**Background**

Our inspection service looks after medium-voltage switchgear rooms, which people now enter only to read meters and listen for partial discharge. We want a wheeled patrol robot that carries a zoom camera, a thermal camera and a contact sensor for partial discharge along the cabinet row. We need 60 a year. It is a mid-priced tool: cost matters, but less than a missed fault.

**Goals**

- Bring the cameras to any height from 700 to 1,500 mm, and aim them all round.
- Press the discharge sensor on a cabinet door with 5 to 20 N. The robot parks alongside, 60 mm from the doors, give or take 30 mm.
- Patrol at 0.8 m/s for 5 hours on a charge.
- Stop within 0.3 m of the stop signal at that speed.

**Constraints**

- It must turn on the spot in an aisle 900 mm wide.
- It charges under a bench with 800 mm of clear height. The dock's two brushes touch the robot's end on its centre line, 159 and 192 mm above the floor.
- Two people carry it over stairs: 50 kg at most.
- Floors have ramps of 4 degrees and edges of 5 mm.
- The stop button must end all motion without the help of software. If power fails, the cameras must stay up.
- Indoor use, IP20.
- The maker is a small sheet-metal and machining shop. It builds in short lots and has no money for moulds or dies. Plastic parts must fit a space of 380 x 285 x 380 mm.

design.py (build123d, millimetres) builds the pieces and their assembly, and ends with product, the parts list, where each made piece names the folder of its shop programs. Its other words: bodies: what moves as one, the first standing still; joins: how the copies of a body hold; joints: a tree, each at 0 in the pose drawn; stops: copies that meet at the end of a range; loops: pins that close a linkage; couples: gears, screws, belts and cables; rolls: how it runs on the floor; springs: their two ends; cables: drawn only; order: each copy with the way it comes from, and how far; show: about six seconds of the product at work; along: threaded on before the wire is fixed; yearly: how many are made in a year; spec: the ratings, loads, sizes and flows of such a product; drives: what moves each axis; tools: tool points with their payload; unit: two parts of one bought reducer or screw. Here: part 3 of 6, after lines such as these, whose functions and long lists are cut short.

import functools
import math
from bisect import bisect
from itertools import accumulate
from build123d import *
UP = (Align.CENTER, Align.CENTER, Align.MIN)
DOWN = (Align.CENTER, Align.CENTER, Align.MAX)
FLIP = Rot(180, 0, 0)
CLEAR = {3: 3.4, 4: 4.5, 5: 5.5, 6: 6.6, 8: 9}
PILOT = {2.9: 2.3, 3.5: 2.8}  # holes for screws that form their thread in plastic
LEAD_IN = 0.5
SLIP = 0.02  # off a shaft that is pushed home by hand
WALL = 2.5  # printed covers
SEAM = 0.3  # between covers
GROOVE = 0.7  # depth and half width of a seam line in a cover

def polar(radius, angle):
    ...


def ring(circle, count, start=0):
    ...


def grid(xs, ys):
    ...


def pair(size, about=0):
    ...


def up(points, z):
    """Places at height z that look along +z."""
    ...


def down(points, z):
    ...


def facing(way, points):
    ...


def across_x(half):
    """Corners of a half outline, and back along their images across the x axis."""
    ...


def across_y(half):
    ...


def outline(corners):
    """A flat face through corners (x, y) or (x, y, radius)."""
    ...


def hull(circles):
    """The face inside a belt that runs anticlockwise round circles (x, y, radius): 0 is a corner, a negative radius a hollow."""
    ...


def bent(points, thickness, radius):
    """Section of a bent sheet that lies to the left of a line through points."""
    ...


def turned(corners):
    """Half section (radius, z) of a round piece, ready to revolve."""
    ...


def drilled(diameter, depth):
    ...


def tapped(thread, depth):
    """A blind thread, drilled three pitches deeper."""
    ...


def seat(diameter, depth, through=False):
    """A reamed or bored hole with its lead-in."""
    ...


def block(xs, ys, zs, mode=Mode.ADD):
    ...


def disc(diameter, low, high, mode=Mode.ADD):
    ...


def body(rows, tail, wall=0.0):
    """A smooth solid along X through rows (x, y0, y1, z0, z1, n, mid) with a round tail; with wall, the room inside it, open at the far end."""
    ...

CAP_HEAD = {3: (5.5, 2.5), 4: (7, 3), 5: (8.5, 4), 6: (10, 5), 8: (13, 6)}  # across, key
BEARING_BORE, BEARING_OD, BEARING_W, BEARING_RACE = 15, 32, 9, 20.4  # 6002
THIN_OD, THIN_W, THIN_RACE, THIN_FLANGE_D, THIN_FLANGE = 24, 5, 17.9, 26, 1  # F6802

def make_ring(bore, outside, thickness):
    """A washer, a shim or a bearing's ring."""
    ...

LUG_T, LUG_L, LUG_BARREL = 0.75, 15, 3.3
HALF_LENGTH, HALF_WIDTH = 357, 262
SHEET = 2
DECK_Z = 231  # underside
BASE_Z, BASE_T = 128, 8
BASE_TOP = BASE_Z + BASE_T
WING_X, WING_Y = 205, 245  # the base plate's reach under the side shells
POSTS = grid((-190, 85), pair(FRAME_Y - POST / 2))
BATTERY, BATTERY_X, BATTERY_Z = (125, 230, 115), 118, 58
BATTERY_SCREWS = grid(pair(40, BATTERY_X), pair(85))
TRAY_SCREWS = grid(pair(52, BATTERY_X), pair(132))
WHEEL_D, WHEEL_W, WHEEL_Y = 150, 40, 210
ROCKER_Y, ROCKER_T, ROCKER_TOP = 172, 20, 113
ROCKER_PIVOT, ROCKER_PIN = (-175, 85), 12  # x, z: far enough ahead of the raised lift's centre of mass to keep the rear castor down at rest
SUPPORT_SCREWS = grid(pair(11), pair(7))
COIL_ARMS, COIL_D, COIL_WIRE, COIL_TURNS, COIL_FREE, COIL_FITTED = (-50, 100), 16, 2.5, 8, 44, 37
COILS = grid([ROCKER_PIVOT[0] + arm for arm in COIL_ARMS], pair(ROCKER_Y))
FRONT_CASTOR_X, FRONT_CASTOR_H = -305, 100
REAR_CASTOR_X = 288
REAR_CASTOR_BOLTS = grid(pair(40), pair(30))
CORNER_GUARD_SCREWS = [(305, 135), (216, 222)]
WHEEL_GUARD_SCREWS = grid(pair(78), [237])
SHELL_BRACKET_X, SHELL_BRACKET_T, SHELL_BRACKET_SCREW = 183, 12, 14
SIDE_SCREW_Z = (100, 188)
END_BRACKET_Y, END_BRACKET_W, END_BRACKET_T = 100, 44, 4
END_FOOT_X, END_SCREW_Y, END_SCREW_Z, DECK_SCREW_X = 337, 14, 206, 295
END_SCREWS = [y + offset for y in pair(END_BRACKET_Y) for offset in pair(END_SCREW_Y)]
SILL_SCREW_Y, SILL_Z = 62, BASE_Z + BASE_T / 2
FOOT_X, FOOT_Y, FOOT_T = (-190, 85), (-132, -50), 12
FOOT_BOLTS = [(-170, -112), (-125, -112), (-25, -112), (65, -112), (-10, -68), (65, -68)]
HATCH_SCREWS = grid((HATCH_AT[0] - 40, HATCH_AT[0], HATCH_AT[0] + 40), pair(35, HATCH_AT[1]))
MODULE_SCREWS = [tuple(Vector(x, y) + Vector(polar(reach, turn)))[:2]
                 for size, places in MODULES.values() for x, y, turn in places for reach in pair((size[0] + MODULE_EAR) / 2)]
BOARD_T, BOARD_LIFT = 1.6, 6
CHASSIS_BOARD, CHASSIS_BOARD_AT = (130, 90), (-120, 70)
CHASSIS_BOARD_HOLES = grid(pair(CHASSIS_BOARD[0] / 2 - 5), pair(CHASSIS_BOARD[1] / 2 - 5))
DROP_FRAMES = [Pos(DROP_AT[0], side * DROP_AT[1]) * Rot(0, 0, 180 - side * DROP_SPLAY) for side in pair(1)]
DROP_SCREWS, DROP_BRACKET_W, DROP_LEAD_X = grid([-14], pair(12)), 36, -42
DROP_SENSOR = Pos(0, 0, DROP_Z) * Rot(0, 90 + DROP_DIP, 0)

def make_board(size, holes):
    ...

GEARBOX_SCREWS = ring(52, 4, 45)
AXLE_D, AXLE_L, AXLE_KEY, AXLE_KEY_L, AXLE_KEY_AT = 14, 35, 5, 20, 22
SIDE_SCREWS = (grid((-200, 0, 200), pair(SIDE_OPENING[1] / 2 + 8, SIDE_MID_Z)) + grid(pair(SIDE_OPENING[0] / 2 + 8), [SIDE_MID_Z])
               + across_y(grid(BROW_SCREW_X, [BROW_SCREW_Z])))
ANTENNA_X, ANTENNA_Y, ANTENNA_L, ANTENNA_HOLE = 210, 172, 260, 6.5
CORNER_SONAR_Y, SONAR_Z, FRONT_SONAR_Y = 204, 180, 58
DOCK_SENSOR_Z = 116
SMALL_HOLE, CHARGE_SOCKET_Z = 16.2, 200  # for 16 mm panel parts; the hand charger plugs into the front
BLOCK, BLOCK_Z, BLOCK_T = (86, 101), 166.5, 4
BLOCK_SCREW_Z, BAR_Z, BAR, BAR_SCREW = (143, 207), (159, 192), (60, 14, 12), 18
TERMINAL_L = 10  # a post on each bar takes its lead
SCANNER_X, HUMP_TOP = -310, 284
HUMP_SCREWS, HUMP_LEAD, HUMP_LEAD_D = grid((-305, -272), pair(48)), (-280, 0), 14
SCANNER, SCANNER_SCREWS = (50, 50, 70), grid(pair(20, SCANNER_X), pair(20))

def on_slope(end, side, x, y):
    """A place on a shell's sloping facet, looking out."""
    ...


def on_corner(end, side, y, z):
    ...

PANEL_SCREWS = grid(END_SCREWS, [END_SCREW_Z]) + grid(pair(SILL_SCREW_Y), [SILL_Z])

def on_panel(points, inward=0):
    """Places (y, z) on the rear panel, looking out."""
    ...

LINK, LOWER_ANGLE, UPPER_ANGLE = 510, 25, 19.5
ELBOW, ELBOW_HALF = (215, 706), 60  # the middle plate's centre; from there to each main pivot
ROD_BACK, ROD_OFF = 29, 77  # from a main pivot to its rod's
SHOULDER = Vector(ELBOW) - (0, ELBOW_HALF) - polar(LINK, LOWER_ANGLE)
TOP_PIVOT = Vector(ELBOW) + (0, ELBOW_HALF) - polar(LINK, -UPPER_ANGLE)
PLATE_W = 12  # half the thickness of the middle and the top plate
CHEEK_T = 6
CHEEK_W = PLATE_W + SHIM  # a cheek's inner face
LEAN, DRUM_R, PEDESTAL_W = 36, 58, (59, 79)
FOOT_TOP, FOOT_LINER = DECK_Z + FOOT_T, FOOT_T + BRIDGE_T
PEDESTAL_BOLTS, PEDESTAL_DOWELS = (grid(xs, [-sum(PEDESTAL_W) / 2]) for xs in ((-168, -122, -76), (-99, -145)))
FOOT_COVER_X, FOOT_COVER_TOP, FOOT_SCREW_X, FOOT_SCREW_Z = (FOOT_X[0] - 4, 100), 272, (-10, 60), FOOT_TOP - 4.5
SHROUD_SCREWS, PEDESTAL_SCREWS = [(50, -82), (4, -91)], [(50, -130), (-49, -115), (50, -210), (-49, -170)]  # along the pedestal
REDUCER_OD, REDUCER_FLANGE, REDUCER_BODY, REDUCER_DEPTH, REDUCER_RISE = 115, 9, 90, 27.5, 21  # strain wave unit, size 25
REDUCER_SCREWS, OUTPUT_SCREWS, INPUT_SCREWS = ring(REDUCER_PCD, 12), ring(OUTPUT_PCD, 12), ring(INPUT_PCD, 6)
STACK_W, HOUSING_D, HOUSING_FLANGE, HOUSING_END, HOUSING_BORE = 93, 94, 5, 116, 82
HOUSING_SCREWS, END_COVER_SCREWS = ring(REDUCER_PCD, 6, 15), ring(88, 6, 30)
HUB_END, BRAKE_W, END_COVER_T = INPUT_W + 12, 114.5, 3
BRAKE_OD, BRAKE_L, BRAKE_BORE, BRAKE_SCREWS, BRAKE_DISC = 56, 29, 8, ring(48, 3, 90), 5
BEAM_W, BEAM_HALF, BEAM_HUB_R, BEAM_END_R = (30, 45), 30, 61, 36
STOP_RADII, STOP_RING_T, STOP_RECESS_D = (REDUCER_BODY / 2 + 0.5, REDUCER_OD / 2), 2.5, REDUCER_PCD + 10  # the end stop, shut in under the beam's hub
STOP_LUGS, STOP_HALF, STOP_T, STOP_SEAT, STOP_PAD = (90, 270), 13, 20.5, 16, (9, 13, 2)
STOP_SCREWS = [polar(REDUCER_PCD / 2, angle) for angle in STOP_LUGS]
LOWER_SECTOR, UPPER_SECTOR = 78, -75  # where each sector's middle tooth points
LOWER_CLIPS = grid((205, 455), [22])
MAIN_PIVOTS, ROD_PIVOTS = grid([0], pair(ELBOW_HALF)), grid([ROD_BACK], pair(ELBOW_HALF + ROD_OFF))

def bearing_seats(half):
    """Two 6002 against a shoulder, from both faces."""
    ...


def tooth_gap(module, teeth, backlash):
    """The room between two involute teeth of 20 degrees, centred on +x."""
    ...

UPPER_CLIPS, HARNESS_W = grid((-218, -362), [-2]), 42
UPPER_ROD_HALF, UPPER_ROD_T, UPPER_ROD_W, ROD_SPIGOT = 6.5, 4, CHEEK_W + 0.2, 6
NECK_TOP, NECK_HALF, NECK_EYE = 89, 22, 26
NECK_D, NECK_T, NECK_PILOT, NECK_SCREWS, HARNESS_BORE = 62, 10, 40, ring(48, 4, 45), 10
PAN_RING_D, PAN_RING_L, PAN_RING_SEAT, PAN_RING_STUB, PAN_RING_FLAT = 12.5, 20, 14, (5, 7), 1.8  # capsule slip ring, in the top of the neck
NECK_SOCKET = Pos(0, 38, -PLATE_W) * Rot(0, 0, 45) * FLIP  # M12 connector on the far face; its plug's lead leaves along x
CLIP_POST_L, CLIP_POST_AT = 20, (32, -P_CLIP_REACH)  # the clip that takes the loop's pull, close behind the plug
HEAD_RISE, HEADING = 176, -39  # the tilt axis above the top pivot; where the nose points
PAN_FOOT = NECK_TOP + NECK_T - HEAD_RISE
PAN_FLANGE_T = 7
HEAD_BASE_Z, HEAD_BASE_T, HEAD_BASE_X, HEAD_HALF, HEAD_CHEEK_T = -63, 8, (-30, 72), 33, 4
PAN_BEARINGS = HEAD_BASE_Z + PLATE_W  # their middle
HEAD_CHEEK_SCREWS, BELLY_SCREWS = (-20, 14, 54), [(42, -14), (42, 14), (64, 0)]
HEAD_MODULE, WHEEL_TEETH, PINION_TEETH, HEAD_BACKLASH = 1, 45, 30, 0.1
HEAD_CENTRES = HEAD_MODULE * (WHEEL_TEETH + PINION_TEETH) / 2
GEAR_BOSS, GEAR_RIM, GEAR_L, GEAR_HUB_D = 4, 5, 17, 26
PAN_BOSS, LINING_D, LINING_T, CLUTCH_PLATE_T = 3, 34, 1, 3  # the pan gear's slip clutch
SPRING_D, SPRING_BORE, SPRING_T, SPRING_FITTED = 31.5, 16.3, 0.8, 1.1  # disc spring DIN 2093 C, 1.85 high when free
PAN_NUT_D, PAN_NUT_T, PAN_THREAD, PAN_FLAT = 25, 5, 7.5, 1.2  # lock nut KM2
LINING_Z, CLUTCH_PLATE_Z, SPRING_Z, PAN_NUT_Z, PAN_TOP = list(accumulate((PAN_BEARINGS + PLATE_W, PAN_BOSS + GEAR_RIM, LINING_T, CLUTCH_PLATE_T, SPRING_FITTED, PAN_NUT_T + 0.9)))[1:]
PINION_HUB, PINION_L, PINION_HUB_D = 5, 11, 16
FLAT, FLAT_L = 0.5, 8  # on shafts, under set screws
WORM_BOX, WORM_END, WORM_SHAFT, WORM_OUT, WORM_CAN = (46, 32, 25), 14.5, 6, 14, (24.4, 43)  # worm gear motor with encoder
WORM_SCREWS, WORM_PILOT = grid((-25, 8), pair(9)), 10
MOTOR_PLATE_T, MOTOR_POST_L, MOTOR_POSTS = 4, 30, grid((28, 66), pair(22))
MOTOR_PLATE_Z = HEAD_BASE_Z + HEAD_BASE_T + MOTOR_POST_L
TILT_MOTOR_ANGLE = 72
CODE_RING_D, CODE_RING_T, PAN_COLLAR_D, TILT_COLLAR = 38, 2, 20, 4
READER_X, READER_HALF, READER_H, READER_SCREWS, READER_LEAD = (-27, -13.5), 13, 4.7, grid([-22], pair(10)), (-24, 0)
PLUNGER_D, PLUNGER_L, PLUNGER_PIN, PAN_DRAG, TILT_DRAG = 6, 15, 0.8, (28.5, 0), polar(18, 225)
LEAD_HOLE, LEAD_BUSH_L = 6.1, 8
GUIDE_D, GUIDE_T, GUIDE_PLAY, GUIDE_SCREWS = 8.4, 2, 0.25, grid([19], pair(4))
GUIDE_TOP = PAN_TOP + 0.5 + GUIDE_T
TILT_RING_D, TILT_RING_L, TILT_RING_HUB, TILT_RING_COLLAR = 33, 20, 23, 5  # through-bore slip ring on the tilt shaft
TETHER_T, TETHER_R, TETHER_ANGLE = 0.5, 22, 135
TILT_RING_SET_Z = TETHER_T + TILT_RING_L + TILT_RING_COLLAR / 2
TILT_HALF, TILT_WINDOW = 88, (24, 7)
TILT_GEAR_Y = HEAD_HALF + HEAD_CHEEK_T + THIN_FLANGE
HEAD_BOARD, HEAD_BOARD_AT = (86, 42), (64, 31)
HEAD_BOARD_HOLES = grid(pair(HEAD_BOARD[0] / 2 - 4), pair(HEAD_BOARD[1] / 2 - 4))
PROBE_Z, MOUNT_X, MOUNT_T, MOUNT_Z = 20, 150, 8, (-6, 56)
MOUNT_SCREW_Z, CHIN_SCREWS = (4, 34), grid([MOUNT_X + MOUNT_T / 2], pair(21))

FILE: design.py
def make_pan_shaft():
    """Stands still on the neck, and the head turns round it. Its end has a thread M15 x 1, and a flat for the clutch plate."""
    r, pilot, flange, top = (BEARING_BORE - SLIP) / 2, NECK_PILOT / 2, PAN_FOOT + PAN_FLANGE_T, PAN_TOP
    with BuildPart() as shaft:
        revolve(turned([(HARNESS_BORE / 2, PAN_FOOT - 2), (pilot - LEAD_IN, PAN_FOOT - 2), (pilot, PAN_FOOT - 1.5), (pilot, PAN_FOOT), (NECK_D / 2, PAN_FOOT), (NECK_D / 2, flange),
                        (PAN_COLLAR_D / 2, flange), (PAN_COLLAR_D / 2, HEAD_BASE_Z), (r, HEAD_BASE_Z), (r, top - LEAD_IN), (r - LEAD_IN, top), (HARNESS_BORE / 2, top)]), Axis.Z)
        with Locations(down(NECK_SCREWS, PAN_FOOT)):
            drilled(5, PAN_FLANGE_T)
        block((-r, PAN_FLAT - r), pair(r), (CLUTCH_PLATE_Z - 0.5, top), Mode.SUBTRACT)
    return shaft.part


def make_head_base():
    top = HEAD_BASE_Z + HEAD_BASE_T
    with BuildPart() as base:
        block(HEAD_BASE_X, pair(HEAD_HALF), (HEAD_BASE_Z, top))
        disc(BEARING_OD + 8, top, PAN_BEARINGS + PLATE_W)
        with Locations((0, 0, PAN_BEARINGS)):
            bearing_seats(PLATE_W)
        for points, diameter in ((MOTOR_POSTS, 4), (BELLY_SCREWS, 3), (READER_SCREWS, CLEAR[3]), ([READER_LEAD], LEAD_HOLE), ([PAN_DRAG], PLUNGER_D)):
            with Locations(up(points, top)):
                drilled(diameter, HEAD_BASE_T)
        for side in pair(1):
            with Locations(facing((0, side, 0), [(x, side * HEAD_HALF, top - HEAD_BASE_T / 2) for x in HEAD_CHEEK_SCREWS])):
                tapped(4, 8)
    return base.part


def worm_motor_holes(thickness):
    drilled(WORM_PILOT + 0.1, thickness)
    with Locations([(-x, y) for x, y in WORM_SCREWS]):
        drilled(CLEAR[3], thickness)


def make_head_cheek():
    """Both cheeks have the holes for the tilt motor, the slip ring, the encoder, the plunger and the board"""
    end, t = MOUNT_X + MOUNT_T, HEAD_CHEEK_T
    with BuildPart() as cheek:
        with BuildSketch():
            add(outline([(HEAD_BASE_X[0], HEAD_BASE_Z, 2), (62, HEAD_BASE_Z, 4), (92, -8, 20), (end, -2, 2), (end, 40, 2), (108, 54, 10), (-4, 54, 8), (HEAD_BASE_X[0], 14, 10)]))
            for window in ([(-19, -49, 4), (56, -49, 4), (78, -8, 4), (78, 5, 4), (28, 5, 4), (20, -22, 8), (-19, -22, 4)],
                           [(46, 14, 4), (94, 14, 4), (94, 45, 4), (46, 45, 4)], [(112, 3, 4), (143, 6, 4), (143, 34, 4), (112, 42, 4)]):
                add(outline(window), mode=Mode.SUBTRACT)
        extrude(amount=t)
        with Locations((0, 0, t)):
            seat(THIN_OD - 0.01, t, through=True)
            with Locations(polar(HEAD_CENTRES, TILT_MOTOR_ANGLE)):
                worm_motor_holes(t)
            with Locations(HEAD_BOARD_AT), Locations(HEAD_BOARD_HOLES):
                drilled(3, t)
            for points, diameter in ((grid(HEAD_CHEEK_SCREWS, [HEAD_BASE_Z + HEAD_BASE_T / 2]), CLEAR[4]), (grid([MOUNT_X + MOUNT_T / 2], MOUNT_SCREW_Z), CLEAR[3]),
                                     ([polar(TETHER_R, TETHER_ANGLE)], 3), (READER_SCREWS, CLEAR[3]), ([READER_LEAD], LEAD_HOLE), ([TILT_DRAG], PLUNGER_D)):
                with Locations(points):
                    drilled(diameter, t)
    return cheek.part


def make_motor_plate():
    """Holds the pan motor and the lead guide"""
    with BuildPart() as plate:
        with BuildSketch():
            add(outline(across_x([(MOTOR_POSTS[-1][0] + 6, 28, 4), (18, 28, 4), (7, 18, 4), (7, 0)])))
            Circle(PAN_NUT_D / 2 + 1.5, mode=Mode.SUBTRACT)
        extrude(amount=MOTOR_PLATE_T)
        with Locations((0, 0, MOTOR_PLATE_T)):
            with Locations((HEAD_CENTRES, 0)):
                worm_motor_holes(MOTOR_PLATE_T)
            with Locations(MOTOR_POSTS):
                drilled(CLEAR[4], MOTOR_PLATE_T)
            with Locations(GUIDE_SCREWS):
                drilled(3, MOTOR_PLATE_T)
    return plate.part


def make_lead_guide():
    """Reaches down the pan shaft and turns the slip ring's rotor with the head, so that the leads in it never twist"""
    plate, bore, foot = MOTOR_PLATE_Z + MOTOR_PLATE_T, PAN_RING_STUB[0] / 2 + GUIDE_PLAY, PAN_FOOT - 2
    x, y = GUIDE_SCREWS[-1]
    with BuildPart() as guide:
        extrude(Plane.XY.offset(plate) * hull([(0, 0, GUIDE_D / 2 + 1), (x, -y, 3.3), (x, y, 3.3)]), GUIDE_TOP - plate)
        block((-x, x - 3.5), pair(x), (plate, GUIDE_TOP - GUIDE_T), Mode.SUBTRACT)
        disc(GUIDE_D, foot, GUIDE_TOP)
        with Locations((0, 0, GUIDE_TOP)):
            seat(2 * bore, GUIDE_TOP - foot, through=True)
        block((PAN_RING_FLAT + GUIDE_PLAY, bore + 0.2), pair(2), (foot + 1, foot + 6))
        with Locations(up(GUIDE_SCREWS, GUIDE_TOP)):
            drilled(CLEAR[3], GUIDE_TOP - plate)
    return guide.part


def spur_teeth(teeth, height):
    with BuildSketch() as gaps, PolarLocations(0, teeth, 180 / teeth):
        add(tooth_gap(HEAD_MODULE, teeth, HEAD_BACKLASH))
    extrude(gaps.sketch, height, mode=Mode.SUBTRACT)


GEAR_SET_Z, PINION_SET_Z = (GEAR_BOSS + GEAR_RIM + GEAR_L) / 2, PINION_HUB / 2


def make_tilt_gear_blank():
    with BuildPart() as blank:
        disc(THIN_RACE, 0, GEAR_BOSS)
        disc(HEAD_MODULE * (WHEEL_TEETH + 2), GEAR_BOSS, GEAR_BOSS + GEAR_RIM)
        disc(GEAR_HUB_D, GEAR_BOSS + GEAR_RIM, GEAR_L)
        with Locations((0, 0, GEAR_L)):
            seat(BEARING_BORE, GEAR_L, through=True)
        with Locations(facing((1, 0, 0), [(GEAR_HUB_D / 2, 0, GEAR_SET_Z)])):
            drilled(4, GEAR_HUB_D / 2)
    return blank.part


def make_tilt_gear():
    with BuildPart() as gear:
        add(make_tilt_gear_blank())
        spur_teeth(WHEEL_TEETH, GEAR_L)
    return gear.part


def make_pan_gear_blank():
    with BuildPart() as blank:
        disc(BEARING_RACE, 0, PAN_BOSS)
        disc(HEAD_MODULE * (WHEEL_TEETH + 2), PAN_BOSS, PAN_BOSS + GEAR_RIM)
        with Locations(FLIP):
            seat(BEARING_BORE, PAN_BOSS + GEAR_RIM)
    return blank.part


def make_pan_gear():
    """Held between the bearing and a lining by 690 N: it slips at 3.5 N m, before a push on the nose can strip the worm"""
    with BuildPart() as gear:
        add(make_pan_gear_blank())
        spur_teeth(WHEEL_TEETH, PAN_BOSS + GEAR_RIM)
    return gear.part


def make_clutch_plate():
    """Presses the lining, and the shaft's flat keeps it from turning"""
    with BuildPart() as plate:
        with BuildSketch():
            Circle(LINING_D / 2)
            with BuildSketch(mode=Mode.SUBTRACT):
                Circle(BEARING_BORE / 2 + 0.15)
                split(bisect_by=Plane.YZ.offset(PAN_FLAT - BEARING_BORE / 2 - 0.15))
        extrude(amount=CLUTCH_PLATE_T)
    return plate.part


def make_disc_spring():
    """As fitted, pressed down by 0.75"""
    rim, bore = SPRING_D / 2, SPRING_BORE / 2
    with BuildPart() as spring:
        revolve(turned([(rim, 0), (rim, SPRING_T), (bore, SPRING_FITTED), (bore, SPRING_FITTED - SPRING_T)]), Axis.Z)
    return spring.part


def make_pan_nut():
    with BuildPart() as nut:
        add(make_ring(BEARING_BORE, PAN_NUT_D, PAN_NUT_T))
        with PolarLocations(PAN_NUT_D / 2, 4):
            Box(4, 4, PAN_NUT_T, align=UP, mode=Mode.SUBTRACT)
    return nut.part


def make_pinion_blank():
    with BuildPart() as blank:
        disc(PINION_HUB_D, 0, PINION_HUB)
        disc(HEAD_MODULE * (PINION_TEETH + 2), PINION_HUB, PINION_L)
        with Locations(FLIP):
            seat(WORM_SHAFT + SLIP, PINION_L)
        with Locations(facing((1, 0, 0), [(PINION_HUB_D / 2, 0, PINION_SET_Z)])):
            drilled(3, PINION_HUB_D / 2)
    return blank.part


def make_pinion():
    with BuildPart() as pinion:
        add(make_pinion_blank())
        spur_teeth(PINION_TEETH, PINION_L)
    return pinion.part


def make_worm_motor():
    """The gearbox's face lies on z = 0, and the motor with its encoder at -x."""
    with BuildPart() as motor:
        block((WORM_END - WORM_BOX[0], WORM_END), pair(WORM_BOX[1] / 2), (-WORM_BOX[2], 0))
        fillet(motor.edges().filter_by(Axis.Z), 3)
        disc(WORM_PILOT, 0, 0.8)
        with Locations(facing((-1, 0, 0), [(WORM_END - WORM_BOX[0], 0, -WORM_BOX[2] / 2)])):
            disc(WORM_CAN[0], 0, WORM_CAN[1])
        disc(WORM_SHAFT + 0.1, 2 - WORM_BOX[2], 1, Mode.SUBTRACT)
        with Locations(WORM_SCREWS):
            drilled(3, 5)
    return motor.part


def make_worm_shaft():
    with BuildPart() as shaft:
        disc(WORM_SHAFT, 2.1 - WORM_BOX[2], WORM_OUT)
        chamfer(shaft.edges().sort_by(Axis.Z)[-1], 0.4)
        block((WORM_SHAFT / 2 - FLAT, WORM_SHAFT), pair(WORM_SHAFT), (WORM_OUT - 11, WORM_OUT), Mode.SUBTRACT)
    return shaft.part


POD_SET_Y = 74
TILT_FLATS = (*pair(POD_SET_Y), TILT_GEAR_Y + GEAR_SET_Z, TILT_RING_SET_Z - HEAD_HALF)


def make_tilt_shaft():
    """A tube along z, with its flats toward +x and the window for the slip ring's leads toward -y"""
    r, bore = (BEARING_BORE - SLIP) / 2, HARNESS_BORE / 2
    with BuildPart() as shaft:
        revolve(turned([(bore, -TILT_HALF), (r - LEAD_IN, -TILT_HALF), (r, LEAD_IN - TILT_HALF), (r, -TILT_GEAR_Y - TILT_COLLAR), (THIN_RACE / 2, -TILT_GEAR_Y - TILT_COLLAR),
                        (THIN_RACE / 2, -TILT_GEAR_Y), (r, -TILT_GEAR_Y), (r, TILT_HALF - LEAD_IN), (r - LEAD_IN, TILT_HALF), (bore, TILT_HALF)]), Axis.Z)
        for z in TILT_FLATS:
            block((r - FLAT, r), pair(r), pair(FLAT_L / 2, z), Mode.SUBTRACT)
        with BuildSketch(Plane.XZ):
            SlotOverall(*TILT_WINDOW, rotation=90)
        extrude(amount=r, mode=Mode.SUBTRACT)
    return shaft.part


def make_tilt_ring_stator():
    """Its springy tether lies on the cheek at z = 0, and lets it run true with the shaft."""
    with BuildPart() as ring_case:
        disc(TILT_RING_D, TETHER_T, TETHER_T + TILT_RING_L)
        block((TILT_RING_D / 2 - 3, TETHER_R + 4), pair(4), (0, TETHER_T))
        Hole(TILT_RING_HUB / 2 + 0.1)
        with Locations((TETHER_R, 0, TETHER_T)):
            drilled(CLEAR[3], TETHER_T)
    return ring_case.part


def make_tilt_ring_rotor():
    with BuildPart() as sleeve:
        disc(TILT_RING_HUB, 1, TETHER_T + TILT_RING_L + TILT_RING_COLLAR)
        Hole(BEARING_BORE / 2 + 0.025)
        with Locations(facing((1, 0, 0), [(TILT_RING_HUB / 2, 0, TILT_RING_SET_Z)])):
            drilled(3, TILT_RING_HUB / 2)
    return sleeve.part


def make_read_head():
    """Its back lies on z = 0, where its lead leaves; the ring's axis is z."""
    with BuildPart() as reader:
        block(READER_X, pair(READER_HALF), (0, READER_H))
        fillet(reader.edges().filter_by(Axis.Z), 2)
        with Locations(READER_SCREWS):
            Hole(1.5)
    return reader.part


def make_plunger():
    """As fitted: its pin, whose tip lies on z = 0, is pressed in by 1.2 of its 2."""
    with BuildPart() as plunger:
        disc(PLUNGER_D, -PLUNGER_PIN - PLUNGER_L, -PLUNGER_PIN)
        chamfer(plunger.edges().filter_by(GeomType.CIRCLE), LEAD_IN)
        disc(2.7, -PLUNGER_PIN, 0)
        with BuildSketch(Plane.XY.offset(-PLUNGER_PIN - PLUNGER_L)):
            RegularPolygon(1.5, 6, major_radius=False)
        extrude(amount=2.5, mode=Mode.SUBTRACT)
    return plunger.part


def make_head_board():
    return make_board(HEAD_BOARD, HEAD_BOARD_HOLES)


# ---------------------------------------------------------------- Head: probe, drawn along its own z from the pan axis

PROBE_RANGE = (-6, 74)
PROBE_D, PROBE_TIP, SENSOR_D, SENSOR_L, TUBE_FLOOR = 44, 286, 40, 20, 6
STEPPER, STEPPER_L, STEPPER_PILOT, STEPPER_SCREWS, LEAD_SCREW_D, LEAD_SCREW_L = 42.3, 34, 22, grid(pair(15.5), pair(15.5)), 8, 108  # NEMA 17
LEAD_PITCH, LEAD_STARTS = 2, 4
NUT_D, NUT_FLATS, NUT_FLANGE, NUT_BARREL, NUT_L = 30, 19, 4, 14, 20
# The nut floats on four shoulder screws inside the tube, and pushes it through springs on the two long ones; the heads of the short ones end its way.
# So the probe gives way at 6 N, and with 13 N after 21, before it can rock the robot. With probe and nut both on their outer stops, the nut is still on its screw
NUT_PIN_D, NUT_FLOAT, NUT_PIN_THREAD, OVERTRAVEL = 4, 0.25, 5, 21
SPRING_PINS, STOP_PINS, TUBE_SCREWS = ring(22, 2, 60), ring(22, 2, 120), ring(31, 4)
PUSH_D, PUSH_WIRE, PUSH_TURNS, PUSH_FREE, PUSH_FITTED = 5.6, 0.5, 30, 65, 46
SLIDER_X, SLIDER_T, SLIDER_ARM_T = MOUNT_X + MOUNT_T + 3 - PROBE_RANGE[0], 3, 2.5
NUT_X = SLIDER_X + SLIDER_T + TUBE_FLOOR
BED_T, BED_Y = 4, MOUNT_Z[1] - PROBE_Z
RAIL, RAIL_H, CARRIAGE = (109, 9, 6.5), 10, (28.9, 20, 8)  # miniature rail, size 9
RAIL_X, CARRIAGE_X = MOUNT_X + MOUNT_T + 2 + RAIL[0] / 2, SLIDER_X + CARRIAGE[0] / 2
RAIL_SCREWS, CARRIAGE_SCREWS, BED_SCREWS = grid(range(-40, 41, 20), [0]), grid(pair(5), pair(7.5)), grid([MOUNT_X + MOUNT_T / 2], pair(7))
RAIL_STOP = (CARRIAGE_X + CARRIAGE[0] / 2 + PROBE_RANGE[1] + CAP_HEAD[4][0] / 2, 7.5)
PROBE_LEAD, PROBE_LEAD_X, PROBE_HOME, HOME_D = (27, -6), SLIDER_X + 17, (-26, -6), 5


def make_probe_mount():
    """Between the cheeks' noses. The rail bed's seat on top is milled together with the stepper's pilot"""
    low, high = MOUNT_Z[0] - PROBE_Z, BED_Y
    with BuildPart() as mount:
        extrude(outline(across_y([(HEAD_HALF, low, 2), (HEAD_HALF, high - 14, 2), (14, high, 2)])), MOUNT_T)
        with Locations(FLIP):
            seat(STEPPER_PILOT + SLIP, MOUNT_T)
        for points, diameter in ((STEPPER_SCREWS, CLEAR[3]), ([PROBE_LEAD], LEAD_HOLE), ([PROBE_HOME], HOME_D)):  # M5 x 0.5
            with Locations(up(points, MOUNT_T)):
                drilled(diameter, MOUNT_T)
        with Locations(facing((0, 1, 0), [(y, high, MOUNT_T / 2) for _, y in BED_SCREWS]), facing((0, -1, 0), [(y, low, MOUNT_T / 2) for _, y in CHIN_SCREWS]),
                       [place for side in pair(1) for place in facing((side, 0, 0), [(side * HEAD_HALF, z - PROBE_Z, MOUNT_T / 2) for z in MOUNT_SCREW_Z])]):
            tapped(3, 7)
    return mount.part


def make_rail_bed():
    """Drawn flat, with x along the nose. It is tightened with the probe run out, which lines it up sideways"""
    with BuildPart() as bed:
        extrude(outline(across_x([(MOUNT_X, 12, 2), (RAIL_STOP[0] + 4.5, 12, 2)])), BED_T)
        with Locations(up(BED_SCREWS, BED_T)):
            drilled(CLEAR[3], BED_T)
        with Locations((RAIL_X, 0)), Locations(up(RAIL_SCREWS, BED_T)):
            drilled(CLEAR[3], BED_T)
        with Locations(up([RAIL_STOP], BED_T)):
            drilled(4, BED_T)
    return bed.part


def make_slider():
    """Joins carriage and tube, and is milled so that they stand square"""
    top, half, (home_x, home_y) = BED_Y - RAIL_H, 16, PROBE_HOME
    with BuildPart() as slider:
        extrude(Plane.XY.offset(SLIDER_X) * hull([(-half, -half, 4), (half, -half, 4), (half, half, 4), (10, top - 2, 2), (-10, top - 2, 2), (-half, half, 4), (home_x, home_y, 4)]), CARRIAGE[0] - 5)
        block(pair(PROBE_D), (-PROBE_D, top - SLIDER_ARM_T), (SLIDER_X + SLIDER_T, PROBE_TIP), Mode.SUBTRACT)
        for points, diameter in (([(0, 0)], NUT_BARREL + 1), (TUBE_SCREWS, CLEAR[3])):
            with Locations(down(points, SLIDER_X)):
                drilled(diameter, SLIDER_T)
        with Locations(facing((0, 1, 0), [(y, top, CARRIAGE_X + x) for x, y in CARRIAGE_SCREWS])):
            drilled(CLEAR[3], SLIDER_ARM_T)
    return slider.part


def make_probe_tube():
    foot, r, bore = SLIDER_X + SLIDER_T, PROBE_D / 2, SENSOR_D / 2 + 0.025
    with BuildPart() as tube:
        revolve(turned([(NUT_BARREL / 2 + 0.5, foot), (r, foot), (r, PROBE_TIP - 1), (r - 1, PROBE_TIP), (bore, PROBE_TIP), (bore, PROBE_TIP - SENSOR_L),
                        (bore - 0.5, PROBE_TIP - SENSOR_L), (bore - 0.5, foot + TUBE_FLOOR), (NUT_BARREL / 2 + 0.5, foot + TUBE_FLOOR)]), Axis.Z)
        with Locations(down(TUBE_SCREWS + SPRING_PINS + STOP_PINS, foot)):
            drilled(3, TUBE_FLOOR)
        with Locations(facing((1, 0, 0), [(r, 0, PROBE_LEAD_X)])):
            drilled(LEAD_HOLE, 6)  # the sensor's lead leaves here
    return tube.part


def make_discharge_sensor():
    """Its sprung contact face rings an ultrasonic microphone."""
    with BuildPart() as sensor:
        disc(SENSOR_D, -SENSOR_L, 0)
        disc(SENSOR_D - 8, 0, 2)
        disc(16, -1, 2, Mode.SUBTRACT)
        disc(7, -1, 1)
    return sensor.part


def make_stepper():
    with BuildPart() as motor:
        Box(STEPPER, STEPPER, STEPPER_L, align=DOWN)
        chamfer(motor.edges().filter_by(Axis.Z), 4.5)
        disc(STEPPER_PILOT, 0, 2)
        disc(LEAD_SCREW_D + 0.2, -7, 2, Mode.SUBTRACT)
        with Locations(STEPPER_SCREWS):
            drilled(3, 4.5)
        block(pair(8), (-STEPPER, 6 - STEPPER / 2), (3 - STEPPER_L, 8 - STEPPER_L), Mode.SUBTRACT)  # socket
    return motor.part


def make_lead_screw():
    with BuildPart() as screw:
        disc(LEAD_SCREW_D, -6.8, LEAD_SCREW_L)
        chamfer(screw.edges().sort_by(Axis.Z)[-1], 0.8)
    return screw.part


def make_lead_nut():
    """The flange seats on z = 0."""
    with BuildPart() as nut:
        disc(NUT_D, 0, NUT_FLANGE)
        block(pair(NUT_FLATS / 2), pair(NUT_D), (0, NUT_FLANGE), Mode.INTERSECT)
        disc(NUT_BARREL, NUT_FLANGE - NUT_L, 0)
        with Locations(SPRING_PINS + STOP_PINS):
            Hole(NUT_PIN_D / 2 + NUT_FLOAT)
        Hole(LEAD_SCREW_D / 2 + 0.05)
    return nut.part


def make_shoulder_screw(length):
    """Its shoulder seats on z = 0."""
    with BuildPart() as screw:
        for diameter, low, high in ((3, -NUT_PIN_THREAD, 0), (NUT_PIN_D, 0, length), (7, length, length + 3)):
            disc(diameter, low, high)
        with BuildSketch(Plane.XY.offset(length + 3)):
            RegularPolygon(1, 6, major_radius=False)
        extrude(amount=-1.5, mode=Mode.SUBTRACT)
    return screw.part


def make_probe_spring():
    """A compression spring, drawn as the tube that it fills"""
    return make_ring(PUSH_D - 2 * PUSH_WIRE, PUSH_D, PUSH_FITTED)


def rail_section(play):
    half, waist, high = RAIL[1] / 2 + play, 3.7 + play, RAIL[2]
    return Plane.YZ * outline(across_y([(half, 0), (half, 0.45 * high), (waist, 0.58 * high), (waist, 0.68 * high), (half, 0.8 * high), (half, high + play)]))


def make_rail():
    with BuildPart() as rail:
        extrude(rail_section(0), RAIL[0] / 2, both=True)
        with Locations(down(RAIL_SCREWS, 0)):
            drilled(3, 5)
    return rail.part


def make_carriage():
    with BuildPart() as carriage:
        with Locations((0, 0, RAIL_H)):
            Box(*CARRIAGE, align=DOWN)
        extrude(rail_section(0.1), CARRIAGE[0], both=True, mode=Mode.SUBTRACT)
        with Locations(up(CARRIAGE_SCREWS, RAIL_H)):
            drilled(3, 3)
    return carriage.part


# ---------------------------------------------------------------- Head: shells and pods

HEAD_WALL = 2  # each gram here counts twice at the lift
NOSE_X, TAIL_R, HEAD_FULL, HEAD_MID = 285, 55, (2.6, 7), 10
HEAD_ROWS = [(x, -half, half, low, high, HEAD_FULL, HEAD_MID) for x, half, low, high in
             ((-62, 62, -68, 76), (0, 63, -68, 78), (75, 63, -68, 77), (110, 61, -59, 75), (200, 52, -35, 70), (NOSE_X, 43, -16, 66))]
SHELL_SCREWS = [(-41, 25, 30), (103, 47, -41), (272, 29, -11)]  # x, y each side, parting height
CHIN_WEB_Z, CHIN_SEAT_Z = -35, MOUNT_Z[0] - 4.5  # the bulkhead ends just under the parting; the pillars' screws seat near their top
BEZEL_T, BEZEL_R, BEZEL_Z, BEZEL_FOOT, NOSE_EDGE = 6, 34, 22, -10, 3
BEZEL_TONGUE, BEZEL_PLAY, BEZEL_RING = 2, 0.2, (54, 1)  # a tongue round the bezel lies in a groove of the upper shell
PARTING = [(-70, 30), (20, 30, 25), (40, 22, 25), (85, -36, 20), (105, -42, 20), (NOSE_X - BEZEL_T - 1, BEZEL_FOOT), (NOSE_X + 5, BEZEL_FOOT)]

POD_NECK, POD_NECK_D, POD_FLANGE_D, POD_FLANGE_T, POD_SCREWS = 58, 36, 60, 5, ring(46, 4, 45)
POD_R, POD_FLAT, POD_SEAM, POD_END, POD_EDGE, POD_FLOOR = 57, 51, 104, 170, 21, 3
POD_BOSSES, POD_PILLAR, POD_CAP_D = [polar(42, angle) for angle in (40, 140, 270)], 160, 68
SHAFT_SLOT = BEARING_BORE + 2  # lets the lower shell pass the tilt shaft
SWITCH, SWITCH_AT, SWITCH_SCREWS = (26, 16, 10), (0, 31, 99), grid(pair(17.5), [0])  # the cameras' network switch
CAMERA_Y, WINDOW_D, WINDOW_T, SHELF_Y = 128, 42, 1.5, -26
CAMERA_SCREWS = grid(pair(14), pair(12))


def bezel_blank(more):
    """The bezel's plate and tongue, larger by more on every side but the foot."""
    with BuildPart() as blank:
        for r, thickness in ((BEZEL_R + more, BEZEL_T), (BEZEL_R + BEZEL_TONGUE + more, BEZEL_TONGUE)):
            extrude(Plane.YZ.offset(NOSE_X - BEZEL_T / 2) * hull([(-r, BEZEL_FOOT, 0), (r, BEZEL_FOOT, 0), (0, BEZEL_Z, r)]), thickness / 2 + more, both=True)
    return blank.part


@functools.cache
def head_shell():
    """Both shells, before they are parted."""
    (tail_x, tail_y, tail_z), (waist_x, waist_y, waist_z), (nose_x, nose_y, nose_z) = SHELL_SCREWS
    with BuildPart() as bosses:
        for x, y, z in SHELL_SCREWS[:2]:
            with Locations(grid([x], pair(y))):
                disc(10, -80, z + 15)
        with Locations(BELLY_SCREWS):
            disc(9, -80, HEAD_BASE_Z)
        for side in pair(1):
            block(pair(1.2, waist_x), (side * waist_y, side * 70), (-80, waist_z + 15))  # webs to the wall
            block((-70, tail_x), pair(1.2, side * tail_y), (-80, tail_z + 15))
            block((nose_x - 6, NOSE_X), (side * (nose_y - 5), side * 70), (-80, nose_z + 14))
        block((NOSE_X - BEZEL_T, NOSE_X + 2), pair(70), pair(80))
        block(pair(1.2, CHIN_SCREWS[0][0]), pair(70), (-80, CHIN_WEB_Z))  # a bulkhead under the probe mount
        with Locations(CHIN_SCREWS):
            disc(10, -80, CHIN_WEB_Z)
    with BuildPart() as shell:
        add(body(HEAD_ROWS, TAIL_R))
        fillet(shell.faces().sort_by(Axis.X)[-1].edges(), NOSE_EDGE)
        add(body(HEAD_ROWS, TAIL_R, HEAD_WALL) - bosses.part, mode=Mode.SUBTRACT)
    return shell.part


def below_parting(slot):
    """With a slot down to the tilt axis, which a tongue of the upper shell fills."""
    with BuildPart() as below:
        extrude(Plane.XZ * outline(PARTING + [(NOSE_X + 5, -90), (-70, -90)]), 80, both=True)
        block(pair(slot / 2), pair(80), (0, 40), Mode.SUBTRACT)
    return below.part


def pod_holes():
    Cylinder(POD_NECK_D / 2 + 1, 2 * TILT_HALF, rotation=(90, 0, 0), mode=Mode.SUBTRACT)


def make_upper_shell():
    with BuildPart() as shell:
        add(head_shell())
        add(below_parting(SHAFT_SLOT - 2 * SEAM), mode=Mode.SUBTRACT)
        pod_holes()
        for x, y, z in SHELL_SCREWS:
            with Locations(down(grid([x], pair(y)), z - 3)):
                drilled(PILOT[2.9], 12)
        add(bezel_blank(BEZEL_PLAY), mode=Mode.SUBTRACT)
        block((NOSE_X - BEZEL_T - BEZEL_PLAY, NOSE_X), pair(BEZEL_R + BEZEL_TONGUE + BEZEL_PLAY), (-80, BEZEL_FOOT), Mode.SUBTRACT)
    return shell.part


def make_lower_shell():
    """Screwed to the head's base, and by two pillars to the probe mount."""
    with BuildPart() as shell:
        add(head_shell())
        add(below_parting(SHAFT_SLOT), mode=Mode.INTERSECT)
        for x, y, z in SHELL_SCREWS:
            with Locations(grid([x], pair(y))):
                disc(3.2, -80, z + 3, Mode.SUBTRACT)
                disc(6.2, -80, z - 3, Mode.SUBTRACT)
        with Locations(CHIN_SCREWS):
            disc(10, CHIN_WEB_Z, MOUNT_Z[0])
        block(pair(1.2, CHIN_SCREWS[0][0]), [y for _, y in CHIN_SCREWS], (CHIN_WEB_Z, MOUNT_Z[0] - 3))
        for points, top, under_head in ((BELLY_SCREWS, HEAD_BASE_Z, HEAD_BASE_Z - 3), (CHIN_SCREWS, MOUNT_Z[0], CHIN_SEAT_Z)):
            with Locations(points):
                disc(CLEAR[3], -80, top, Mode.SUBTRACT)
                disc(6.2, -80, under_head, Mode.SUBTRACT)
        disc(NECK_D + 2, -80, HEAD_BASE_Z, Mode.SUBTRACT)
        pod_holes()
    return shell.part


def make_bezel():
    """Closes the nose round the probe, which the rail guides. It is shut in between the two shells."""
    with BuildPart() as bezel:
        add(bezel_blank(0))
        with Locations(facing((1, 0, 0), [(NOSE_X + BEZEL_RING[1], 0, PROBE_Z)])):
            disc(BEZEL_RING[0], -BEZEL_RING[1], 0)
            seat(PROBE_D + 3, BEZEL_T + BEZEL_RING[1], through=True)
    return bezel.part


def make_pod_hub():
    """The pods' pieces are drawn along their own z, from the head's middle."""
    flange = TILT_HALF - POD_FLANGE_T
    with BuildPart() as hub:
        disc(POD_NECK_D, POD_NECK, flange)
        disc(POD_FLANGE_D, flange, TILT_HALF)
        with Locations(down([(0, 0)], POD_NECK)):
            seat(BEARING_BORE, TILT_HALF - POD_NECK)
        with Locations(up(POD_SCREWS, TILT_HALF)):
            drilled(4, POD_FLANGE_T)
        with Locations(facing((1, 0, 0), [(POD_NECK_D / 2, 0, POD_SET_Y)])):
            drilled(4, POD_NECK_D / 2)
    return hub.part


def pod_body(corners, flat):
    with BuildPart() as drum:
        revolve(turned(corners), Axis.Z)
        split(bisect_by=Plane.YZ.offset(-flat))
    return drum.part


def make_pod_collar():
    floor, r, rim = TILT_HALF + POD_FLOOR, POD_R - 1, POD_SEAM - SEAM
    with BuildPart() as collar:
        add(pod_body([(0, TILT_HALF), (r - 14, TILT_HALF, 4), (r, POD_SEAM - 7, 6), (r, rim), (0, rim)], POD_FLAT - 1))
        add(pod_body([(0, floor), (r - 15, floor), (r - HEAD_WALL, POD_SEAM - 5), (r - HEAD_WALL, rim), (0, rim)], POD_FLAT - 1 - HEAD_WALL), mode=Mode.SUBTRACT)
        for points, top in ((POD_BOSSES, POD_PILLAR), ([(x, SWITCH_AT[1]) for x, _ in SWITCH_SCREWS], SWITCH_AT[2])):
            with Locations(points):
                disc(7, floor, top)
            with Locations(up(points, top)):
                drilled(PILOT[2.9], 9)
        with Locations(up(POD_SCREWS, floor)):
            drilled(CLEAR[4], POD_FLOOR)
        Hole(BEARING_BORE / 2 + 0.5)
    return collar.part


def make_pod_shell():
    """Screwed on from its end, so that it comes off with the camera left in place."""
    with BuildPart() as room:
        add(pod_body([(0, POD_SEAM), (POD_R - HEAD_WALL, POD_SEAM), (POD_R - HEAD_WALL, POD_END - HEAD_WALL, POD_EDGE - HEAD_WALL), (0, POD_END - HEAD_WALL)], POD_FLAT - 3))
        with Locations(POD_BOSSES):
            disc(10, POD_PILLAR, POD_END, Mode.SUBTRACT)
    with BuildPart() as shell:
        add(pod_body([(0, POD_SEAM), (POD_R, POD_SEAM), (POD_R, POD_END, POD_EDGE), (0, POD_END)], POD_FLAT))
        add(room.part, mode=Mode.SUBTRACT)
        with Locations(up(POD_BOSSES, POD_END)):
            drilled(3.2, POD_END - POD_PILLAR)
            drilled(6.2, POD_END - POD_PILLAR - 2)
        with Locations((0, 0, POD_END - GROOVE)):
            add(make_ring(*pair(2 * GROOVE, POD_CAP_D), GROOVE), mode=Mode.SUBTRACT)
        with Locations(facing((-1, 0, 0), [(-POD_FLAT, 0, CAMERA_Y)])):
            drilled(WINDOW_D + 0.3, WINDOW_T)
            drilled(WINDOW_D - 4, 4)
    return shell.part


def make_camera_bracket():
    """Carries a camera on the hub"""
    floor = TILT_HALF + POD_FLOOR
    with BuildPart() as bracket:
        extrude(Plane.YZ * bent([(SHELF_Y - SHEET, CAMERA_Y + 20), (SHELF_Y - SHEET, floor), (24, floor)], SHEET, SHEET), 24, both=True)
        with Locations(down(POD_SCREWS, floor)):
            drilled(CLEAR[4], SHEET)
        with Locations(down([(0, 0)], floor)):
            drilled(BEARING_BORE + 1, SHEET)
        with Locations(facing((0, 1, 0), [(x, SHELF_Y, CAMERA_Y + z) for x, z in CAMERA_SCREWS])):
            drilled(CLEAR[3], SHEET)
    return bracket.part


def make_camera(length, side, lens):
    """Looks along -x, and stands on a foot."""
    with BuildPart() as camera:
        Box(length, side, side)
        fillet(camera.edges().filter_by(Axis.X), 3)
        block(pair(19), (SHELF_Y, 0), pair(16))
        with Locations(facing((-1, 0, 0), [(0, 0, 0)])):
            disc(lens, 0, POD_FLAT - 5)
            disc(lens - 12, POD_FLAT - 7, POD_FLAT, Mode.SUBTRACT)
        with Locations(facing((0, -1, 0), [(x, SHELF_Y, z) for x, z in CAMERA_SCREWS])):
            drilled(3, 5)
    return camera.part


def make_network_switch():
    """With two ears, two keyed sockets toward the pod's axis and one on top."""
    length, width, height = SWITCH
    with BuildPart() as switch:
        Box(*SWITCH, align=UP)
        Box(2 * SWITCH_SCREWS[-1][0] + 8, 8, 2, align=UP)
        with Locations(SWITCH_SCREWS):
            Hole(1.6)
        for x in pair(length / 4):
            block(pair(4.5, x), (-width / 2, 4 - width / 2), pair(2, 4), Mode.SUBTRACT)
        block(pair(4.5), pair(2), (height - 3, height), Mode.SUBTRACT)
    return switch.part


def make_window():
    with BuildPart() as pane:
        disc(WINDOW_D, -WINDOW_T, 0)
    return pane.part


# ---------------------------------------------------------------- Where everything sits

def within(frames, places):
    listed = lambda v: v if isinstance(v, list) else [v]
    return [frame * place for frame in listed(frames) for place in listed(places)]


def lift(z):
    return Pos(0, 0, z)


def sides(z):
    """Places on both faces of a plate, looking out."""
    return [lift(z), FLIP * lift(z)]


def pinion_turn(gear_turn, line):
    """Where a pinion's first tooth points when it meshes with a gear, from which it lies along line."""
    return line + 180 / PINION_TEETH - (gear_turn - line) * WHEEL_TEETH / PINION_TEETH


HERE = Location()
ENDS = [HERE, Rot(0, 0, 180)]
SIDES = within(ENDS, Plane.XZ.location)  # left, right; z outward
ROCKERS = [Pos(ROCKER_PIVOT[0], y, ROCKER_PIVOT[1]) * Plane.XZ.location for y in pair(ROCKER_Y)]
ROCKER_AXES = [Plane((ROCKER_PIVOT[0], s * ROCKER_Y, ROCKER_PIVOT[1]), (0, 0, 1), (0, s, 0)).location for s in pair(1)]
AXLES = [Plane((0, s * (ROCKER_Y - ROCKER_T / 2), WHEEL_D / 2), (0, 0, 1), (0, s, 0)).location for s in pair(1)]
FRONT_FORKS = up(grid([FRONT_CASTOR_X], pair(ROCKER_Y)), FRONT_CASTOR_H)
REAR_PLATE = Pos(REAR_CASTOR_X, 0, BASE_Z)
REAR_FORK = REAR_PLATE * Rot(0, 0, -90)
castor_axle = lambda castor: Pos(castor["trail"], 0, castor["wheel"] / 2 - castor["height"]) * Plane.XZ.location
DECK_TOP = DECK_Z + SHEET
CHASSIS_BOARD_PLACE = Pos(*CHASSIS_BOARD_AT, BASE_TOP + BOARD_LIFT)
ANTENNAS = [on_slope(1, side, ANTENNA_X, ANTENNA_Y) for side in pair(1)]
SONARS = [on_corner(-1, side, CORNER_SONAR_Y, SONAR_Z) for side in pair(1)] + within(ENDS[1], on_panel(grid(pair(FRONT_SONAR_Y), [SONAR_Z])))
DOCK_SENSORS = on_panel(grid(pair(END_BRACKET_Y), [DOCK_SENSOR_Z]))
CHARGE_SOCKET = ENDS[1] * on_panel([(0, CHARGE_SOCKET_Z)])[0]
DROP_SENSORS = within(DROP_FRAMES, DROP_SENSOR)
TERMINALS = within(on_panel(grid([0], BAR_Z), -BLOCK_T), FLIP)
LUGS = [post * lift(TERMINAL_L) * Rot(0, 0, turn) for post, turn in zip(TERMINALS, (180, 0))]
BEHIND = lift(-SHEET) * FLIP  # the back of a sheet

ARM = Plane.XZ.location
UPRIGHT = ARM * Pos(SHOULDER)
PEDESTAL = UPRIGHT * Rot(0, 0, LEAN)
REDUCER = lift(PEDESTAL_W[0]) * FLIP
STOP = PEDESTAL * REDUCER * lift(REDUCER_FLANGE)
LOWER = UPRIGHT * Rot(0, 0, LOWER_ANGLE)
LOWER_ROD = UPRIGHT * Pos(ROD_BACK, -ROD_OFF) * Rot(0, 0, LOWER_ANGLE)
MIDDLE = ARM * Pos(*ELBOW)
LOWER_PIVOT, UPPER_PIVOT = within(MIDDLE, up(MAIN_PIVOTS, 0))
UPPER = UPPER_PIVOT * Rot(0, 0, -UPPER_ANGLE)
UPPER_ROD = MIDDLE * Pos(*ROD_PIVOTS[1]) * Rot(0, 0, 180 - UPPER_ANGLE)
ROD_PINS = within(UPPER_ROD, up(grid((0, LINK / 2, LINK), [0]), 0))
ROD_EYES = within(ROD_PINS, sides(UPPER_ROD_W + UPPER_ROD_T))
SECTORS = [LOWER_PIVOT * Rot(0, 0, LOWER_SECTOR), UPPER_PIVOT * Rot(0, 0, UPPER_SECTOR)]
TOP = ARM * Pos(TOP_PIVOT)
NECK = Pos(TOP_PIVOT.X, 0, TOP_PIVOT.Y + NECK_TOP)
CROSSING = Pos(TOP_PIVOT.X, 0, TOP_PIVOT.Y + HEAD_RISE)
HEAD = CROSSING * Rot(0, 0, HEADING)
CHEEK = HEAD * Plane.XZ.location
TILT = CHEEK * Rot(0, 0, 90)
PODS = [CHEEK, CHEEK * FLIP]
POD_HUBS = [TILT, TILT * FLIP]
PROBE = HEAD * Plane.YZ.location * Pos(0, PROBE_Z)
PIVOTS = [LOWER_PIVOT, UPPER_PIVOT, TOP, HEAD * lift(PAN_BEARINGS)]
FAR_FACE = -CHEEK_W - CHEEK_T
SHAFT_ENDS = within(PIVOTS[:3], down([(0, 0)], FAR_FACE))
PAN_MOTOR = HEAD * Pos(HEAD_CENTRES, 0, MOTOR_PLATE_Z + MOTOR_PLATE_T)
TILT_MOTOR = CHEEK * Pos(*polar(HEAD_CENTRES, TILT_MOTOR_ANGLE), HEAD_HALF)
WORM_MOTORS = [PAN_MOTOR * Rot(0, 180, 0), TILT_MOTOR * Rot(0, 0, 180)]
WORM_SHAFTS = [PAN_MOTOR * Rot(0, 0, pinion_turn(-HEADING, 0)) * FLIP, TILT_MOTOR * Rot(0, 0, pinion_turn(90, TILT_MOTOR_ANGLE))]
PINIONS = [WORM_SHAFTS[0] * lift(MOTOR_PLATE_T + SEAM), WORM_SHAFTS[1] * lift(HEAD_CHEEK_T + SEAM)]
PAN_RING = NECK * lift(-PAN_RING_SEAT)
TILT_RING = CHEEK * lift(-HEAD_HALF) * Rot(0, 0, TETHER_ANGLE)
TILT_RING_ROTOR = TILT * lift(-HEAD_HALF)
SWITCH_PLACE = PODS[0] * Pos(*SWITCH_AT)
TILT_GEAR = TILT * lift(TILT_GEAR_Y)
READERS = [HEAD * lift(HEAD_BASE_Z) * FLIP, CHEEK * lift(-HEAD_HALF - HEAD_CHEEK_T) * FLIP]
HEAD_BOARD_PLACE = CHEEK * Pos(*HEAD_BOARD_AT, BOARD_LIFT - HEAD_HALF)
RAIL_PLACE, CARRIAGE_PLACE = (HEAD * Pos(x, 0, MOUNT_Z[1]) * FLIP for x in (RAIL_X, CARRIAGE_X))
radial = lambda radius, z: facing((1, 0, 0), [(radius, 0, z)])
CLIP_POST = TOP * NECK_SOCKET * Pos(*CLIP_POST_AT)
CLIPS = within(LOWER, up(LOWER_CLIPS, BEAM_W[1])) + within(within(UPPER, up(UPPER_CLIPS, -CHEEK_W)), ENDS[1]) + [CLIP_POST * lift(CLIP_POST_L)]

# Screws into metal are set with thread lock or a nylon patch; only those that would loosen first say so in their names
SCREWS = {  # standard, thread, length, places
    "Post screw": ("ISO10642", 6, 20, down(POSTS, BASE_Z) + up(POSTS, DECK_Z)),
    "Castor bolt": ("ISO4762", 8, 25, within(REAR_PLATE, down(REAR_CASTOR_BOLTS, -3))),
    "Shell bracket screw": ("ISO10642", 4, 20, within(SIDES, up([(x, SILL_Z) for at in pair(SHELL_BRACKET_X) for x in pair(SHELL_BRACKET_SCREW, at)], WING_Y + SHELL_BRACKET_T))),
    "End bracket screw": ("ISO7380", 4, 12, down(grid(pair(END_FOOT_X), END_SCREWS), BASE_Z)),
    "Drop bracket screw": ("ISO7380", 4, 8, within(DROP_FRAMES, down(DROP_SCREWS, BASE_Z - SHEET))),
    "Corner guard screw": ("ISO7380", 4, 8, up(across_x(across_y(CORNER_GUARD_SCREWS)), BASE_TOP + SHEET)),
    "Wheel guard screw": ("TAPPING", 3.5, 25, within(ENDS, down(WHEEL_GUARD_SCREWS, BASE_Z))),
    "Module screw, nylon patch": ("ISO7380", 4, 8, up(MODULE_SCREWS, BASE_TOP + 2)),
    "Board screw": ("ISO7380", 3, 5, within(CHASSIS_BOARD_PLACE, up(CHASSIS_BOARD_HOLES, BOARD_T)) + within(HEAD_BOARD_PLACE, up(HEAD_BOARD_HOLES, BOARD_T))),
    "Support screw": ("ISO4762", 5, 20, within(up(grid([ROCKER_PIVOT[0]], pair(ROCKER_Y)), 0), up(SUPPORT_SCREWS, BASE_TOP))),
    "Spring seat screw": ("ISO4762", 6, 8, up(COILS, BASE_Z - COIL_FITTED) + down(COILS, BASE_Z)),
    "Gearbox screw": ("ISO4762", 5, 30, within(AXLES, up(GEARBOX_SCREWS, ROCKER_T))),
    "Wheel screw, thread lock": ("ISO4762", 5, 12, within(AXLES, lift(AXLE_L + 1.7))),
    "Battery screw, thread lock": ("ISO7380", 5, 8, down(BATTERY_SCREWS, BATTERY_Z - SHEET)),
    "Tray screw, thread lock": ("ISO7380", 5, 10, down(TRAY_SCREWS, BASE_Z - SHEET)),
    "Bar screw": ("ISO4762", 5, 10, within(on_panel(grid(pair(BAR_SCREW), BAR_Z)), FLIP)),
    "Terminal screw": ("ISO7380", 3, 5, within(LUGS, lift(LUG_T))),
    "Block screw": ("ISO7380", 6, 16, on_panel(grid([0], BLOCK_SCREW_Z), -BLOCK_T - 1.6)),
    "Panel screw": ("ISO7380", 4, 8, within(ENDS, on_panel(PANEL_SCREWS))),
    "Scanner screw": ("ISO7380", 3, 8, down(SCANNER_SCREWS, HUMP_TOP - WALL)),
    "Hump screw": ("TAPPING", 2.9, 9.5, down(HUMP_SCREWS, DECK_Z)),
    "Deck screw": ("ISO7380", 4, 6, up(grid(pair(DECK_SCREW_X), pair(END_BRACKET_Y)), DECK_TOP)),
    "Hatch screw": ("ISO7380", 3, 10, up(HATCH_SCREWS, DECK_TOP + SHEET)),
    "Side frame screw": ("ISO7380", 3, 5, within(SIDES, up(SIDE_SCREWS, HALF_WIDTH))),
    "Side panel screw": ("ISO7380", 4, 12, within(SIDES, up(grid(pair(SHELL_BRACKET_X), SIDE_SCREW_Z), HALF_WIDTH - SHEET))),
    "Pedestal bolt": ("ISO10642", 8, 30, down(PEDESTAL_BOLTS, DECK_Z)),
    "Foot bolt": ("ISO10642", 8, 25, up(FOOT_BOLTS, FOOT_TOP)),
    "Foot cover screw": ("ISO7380", 3, 10, [p for way, y in zip(pair(1), FOOT_Y) for p in facing((0, way, 0), [(x, y + 3 * way, FOOT_SCREW_Z) for x in FOOT_SCREW_X])]),
    "Reducer screw": ("ISO4762", 4, 25, within(STOP, up([at for at in REDUCER_SCREWS if at not in STOP_SCREWS], STOP_RING_T))),
    "Stop lug screw": ("ISO4762", 4, 40, within(STOP, up(STOP_SCREWS, STOP_SEAT))),
    "Rotor screw, thread lock": ("ISO4762", 3, 16, within(PEDESTAL, up(INPUT_SCREWS, HUB_END))),
    "Housing screw": ("ISO4762", 4, 20, within(PEDESTAL, up(HOUSING_SCREWS, PEDESTAL_W[1] + HOUSING_FLANGE))),
    "End cover screw": ("ISO4762", 3, 8, within(PEDESTAL, up(END_COVER_SCREWS, HOUSING_END + END_COVER_T))),
    "Brake screw": ("ISO4762", 3, 35, within(PEDESTAL, up(BRAKE_SCREWS, BRAKE_W + BRAKE_L + BOARD_T))),
    "Shroud screw": ("TAPPING", 3.5, 25, within(PEDESTAL, down(SHROUD_SCREWS + PEDESTAL_SCREWS, PEDESTAL_W[0] + 4))),
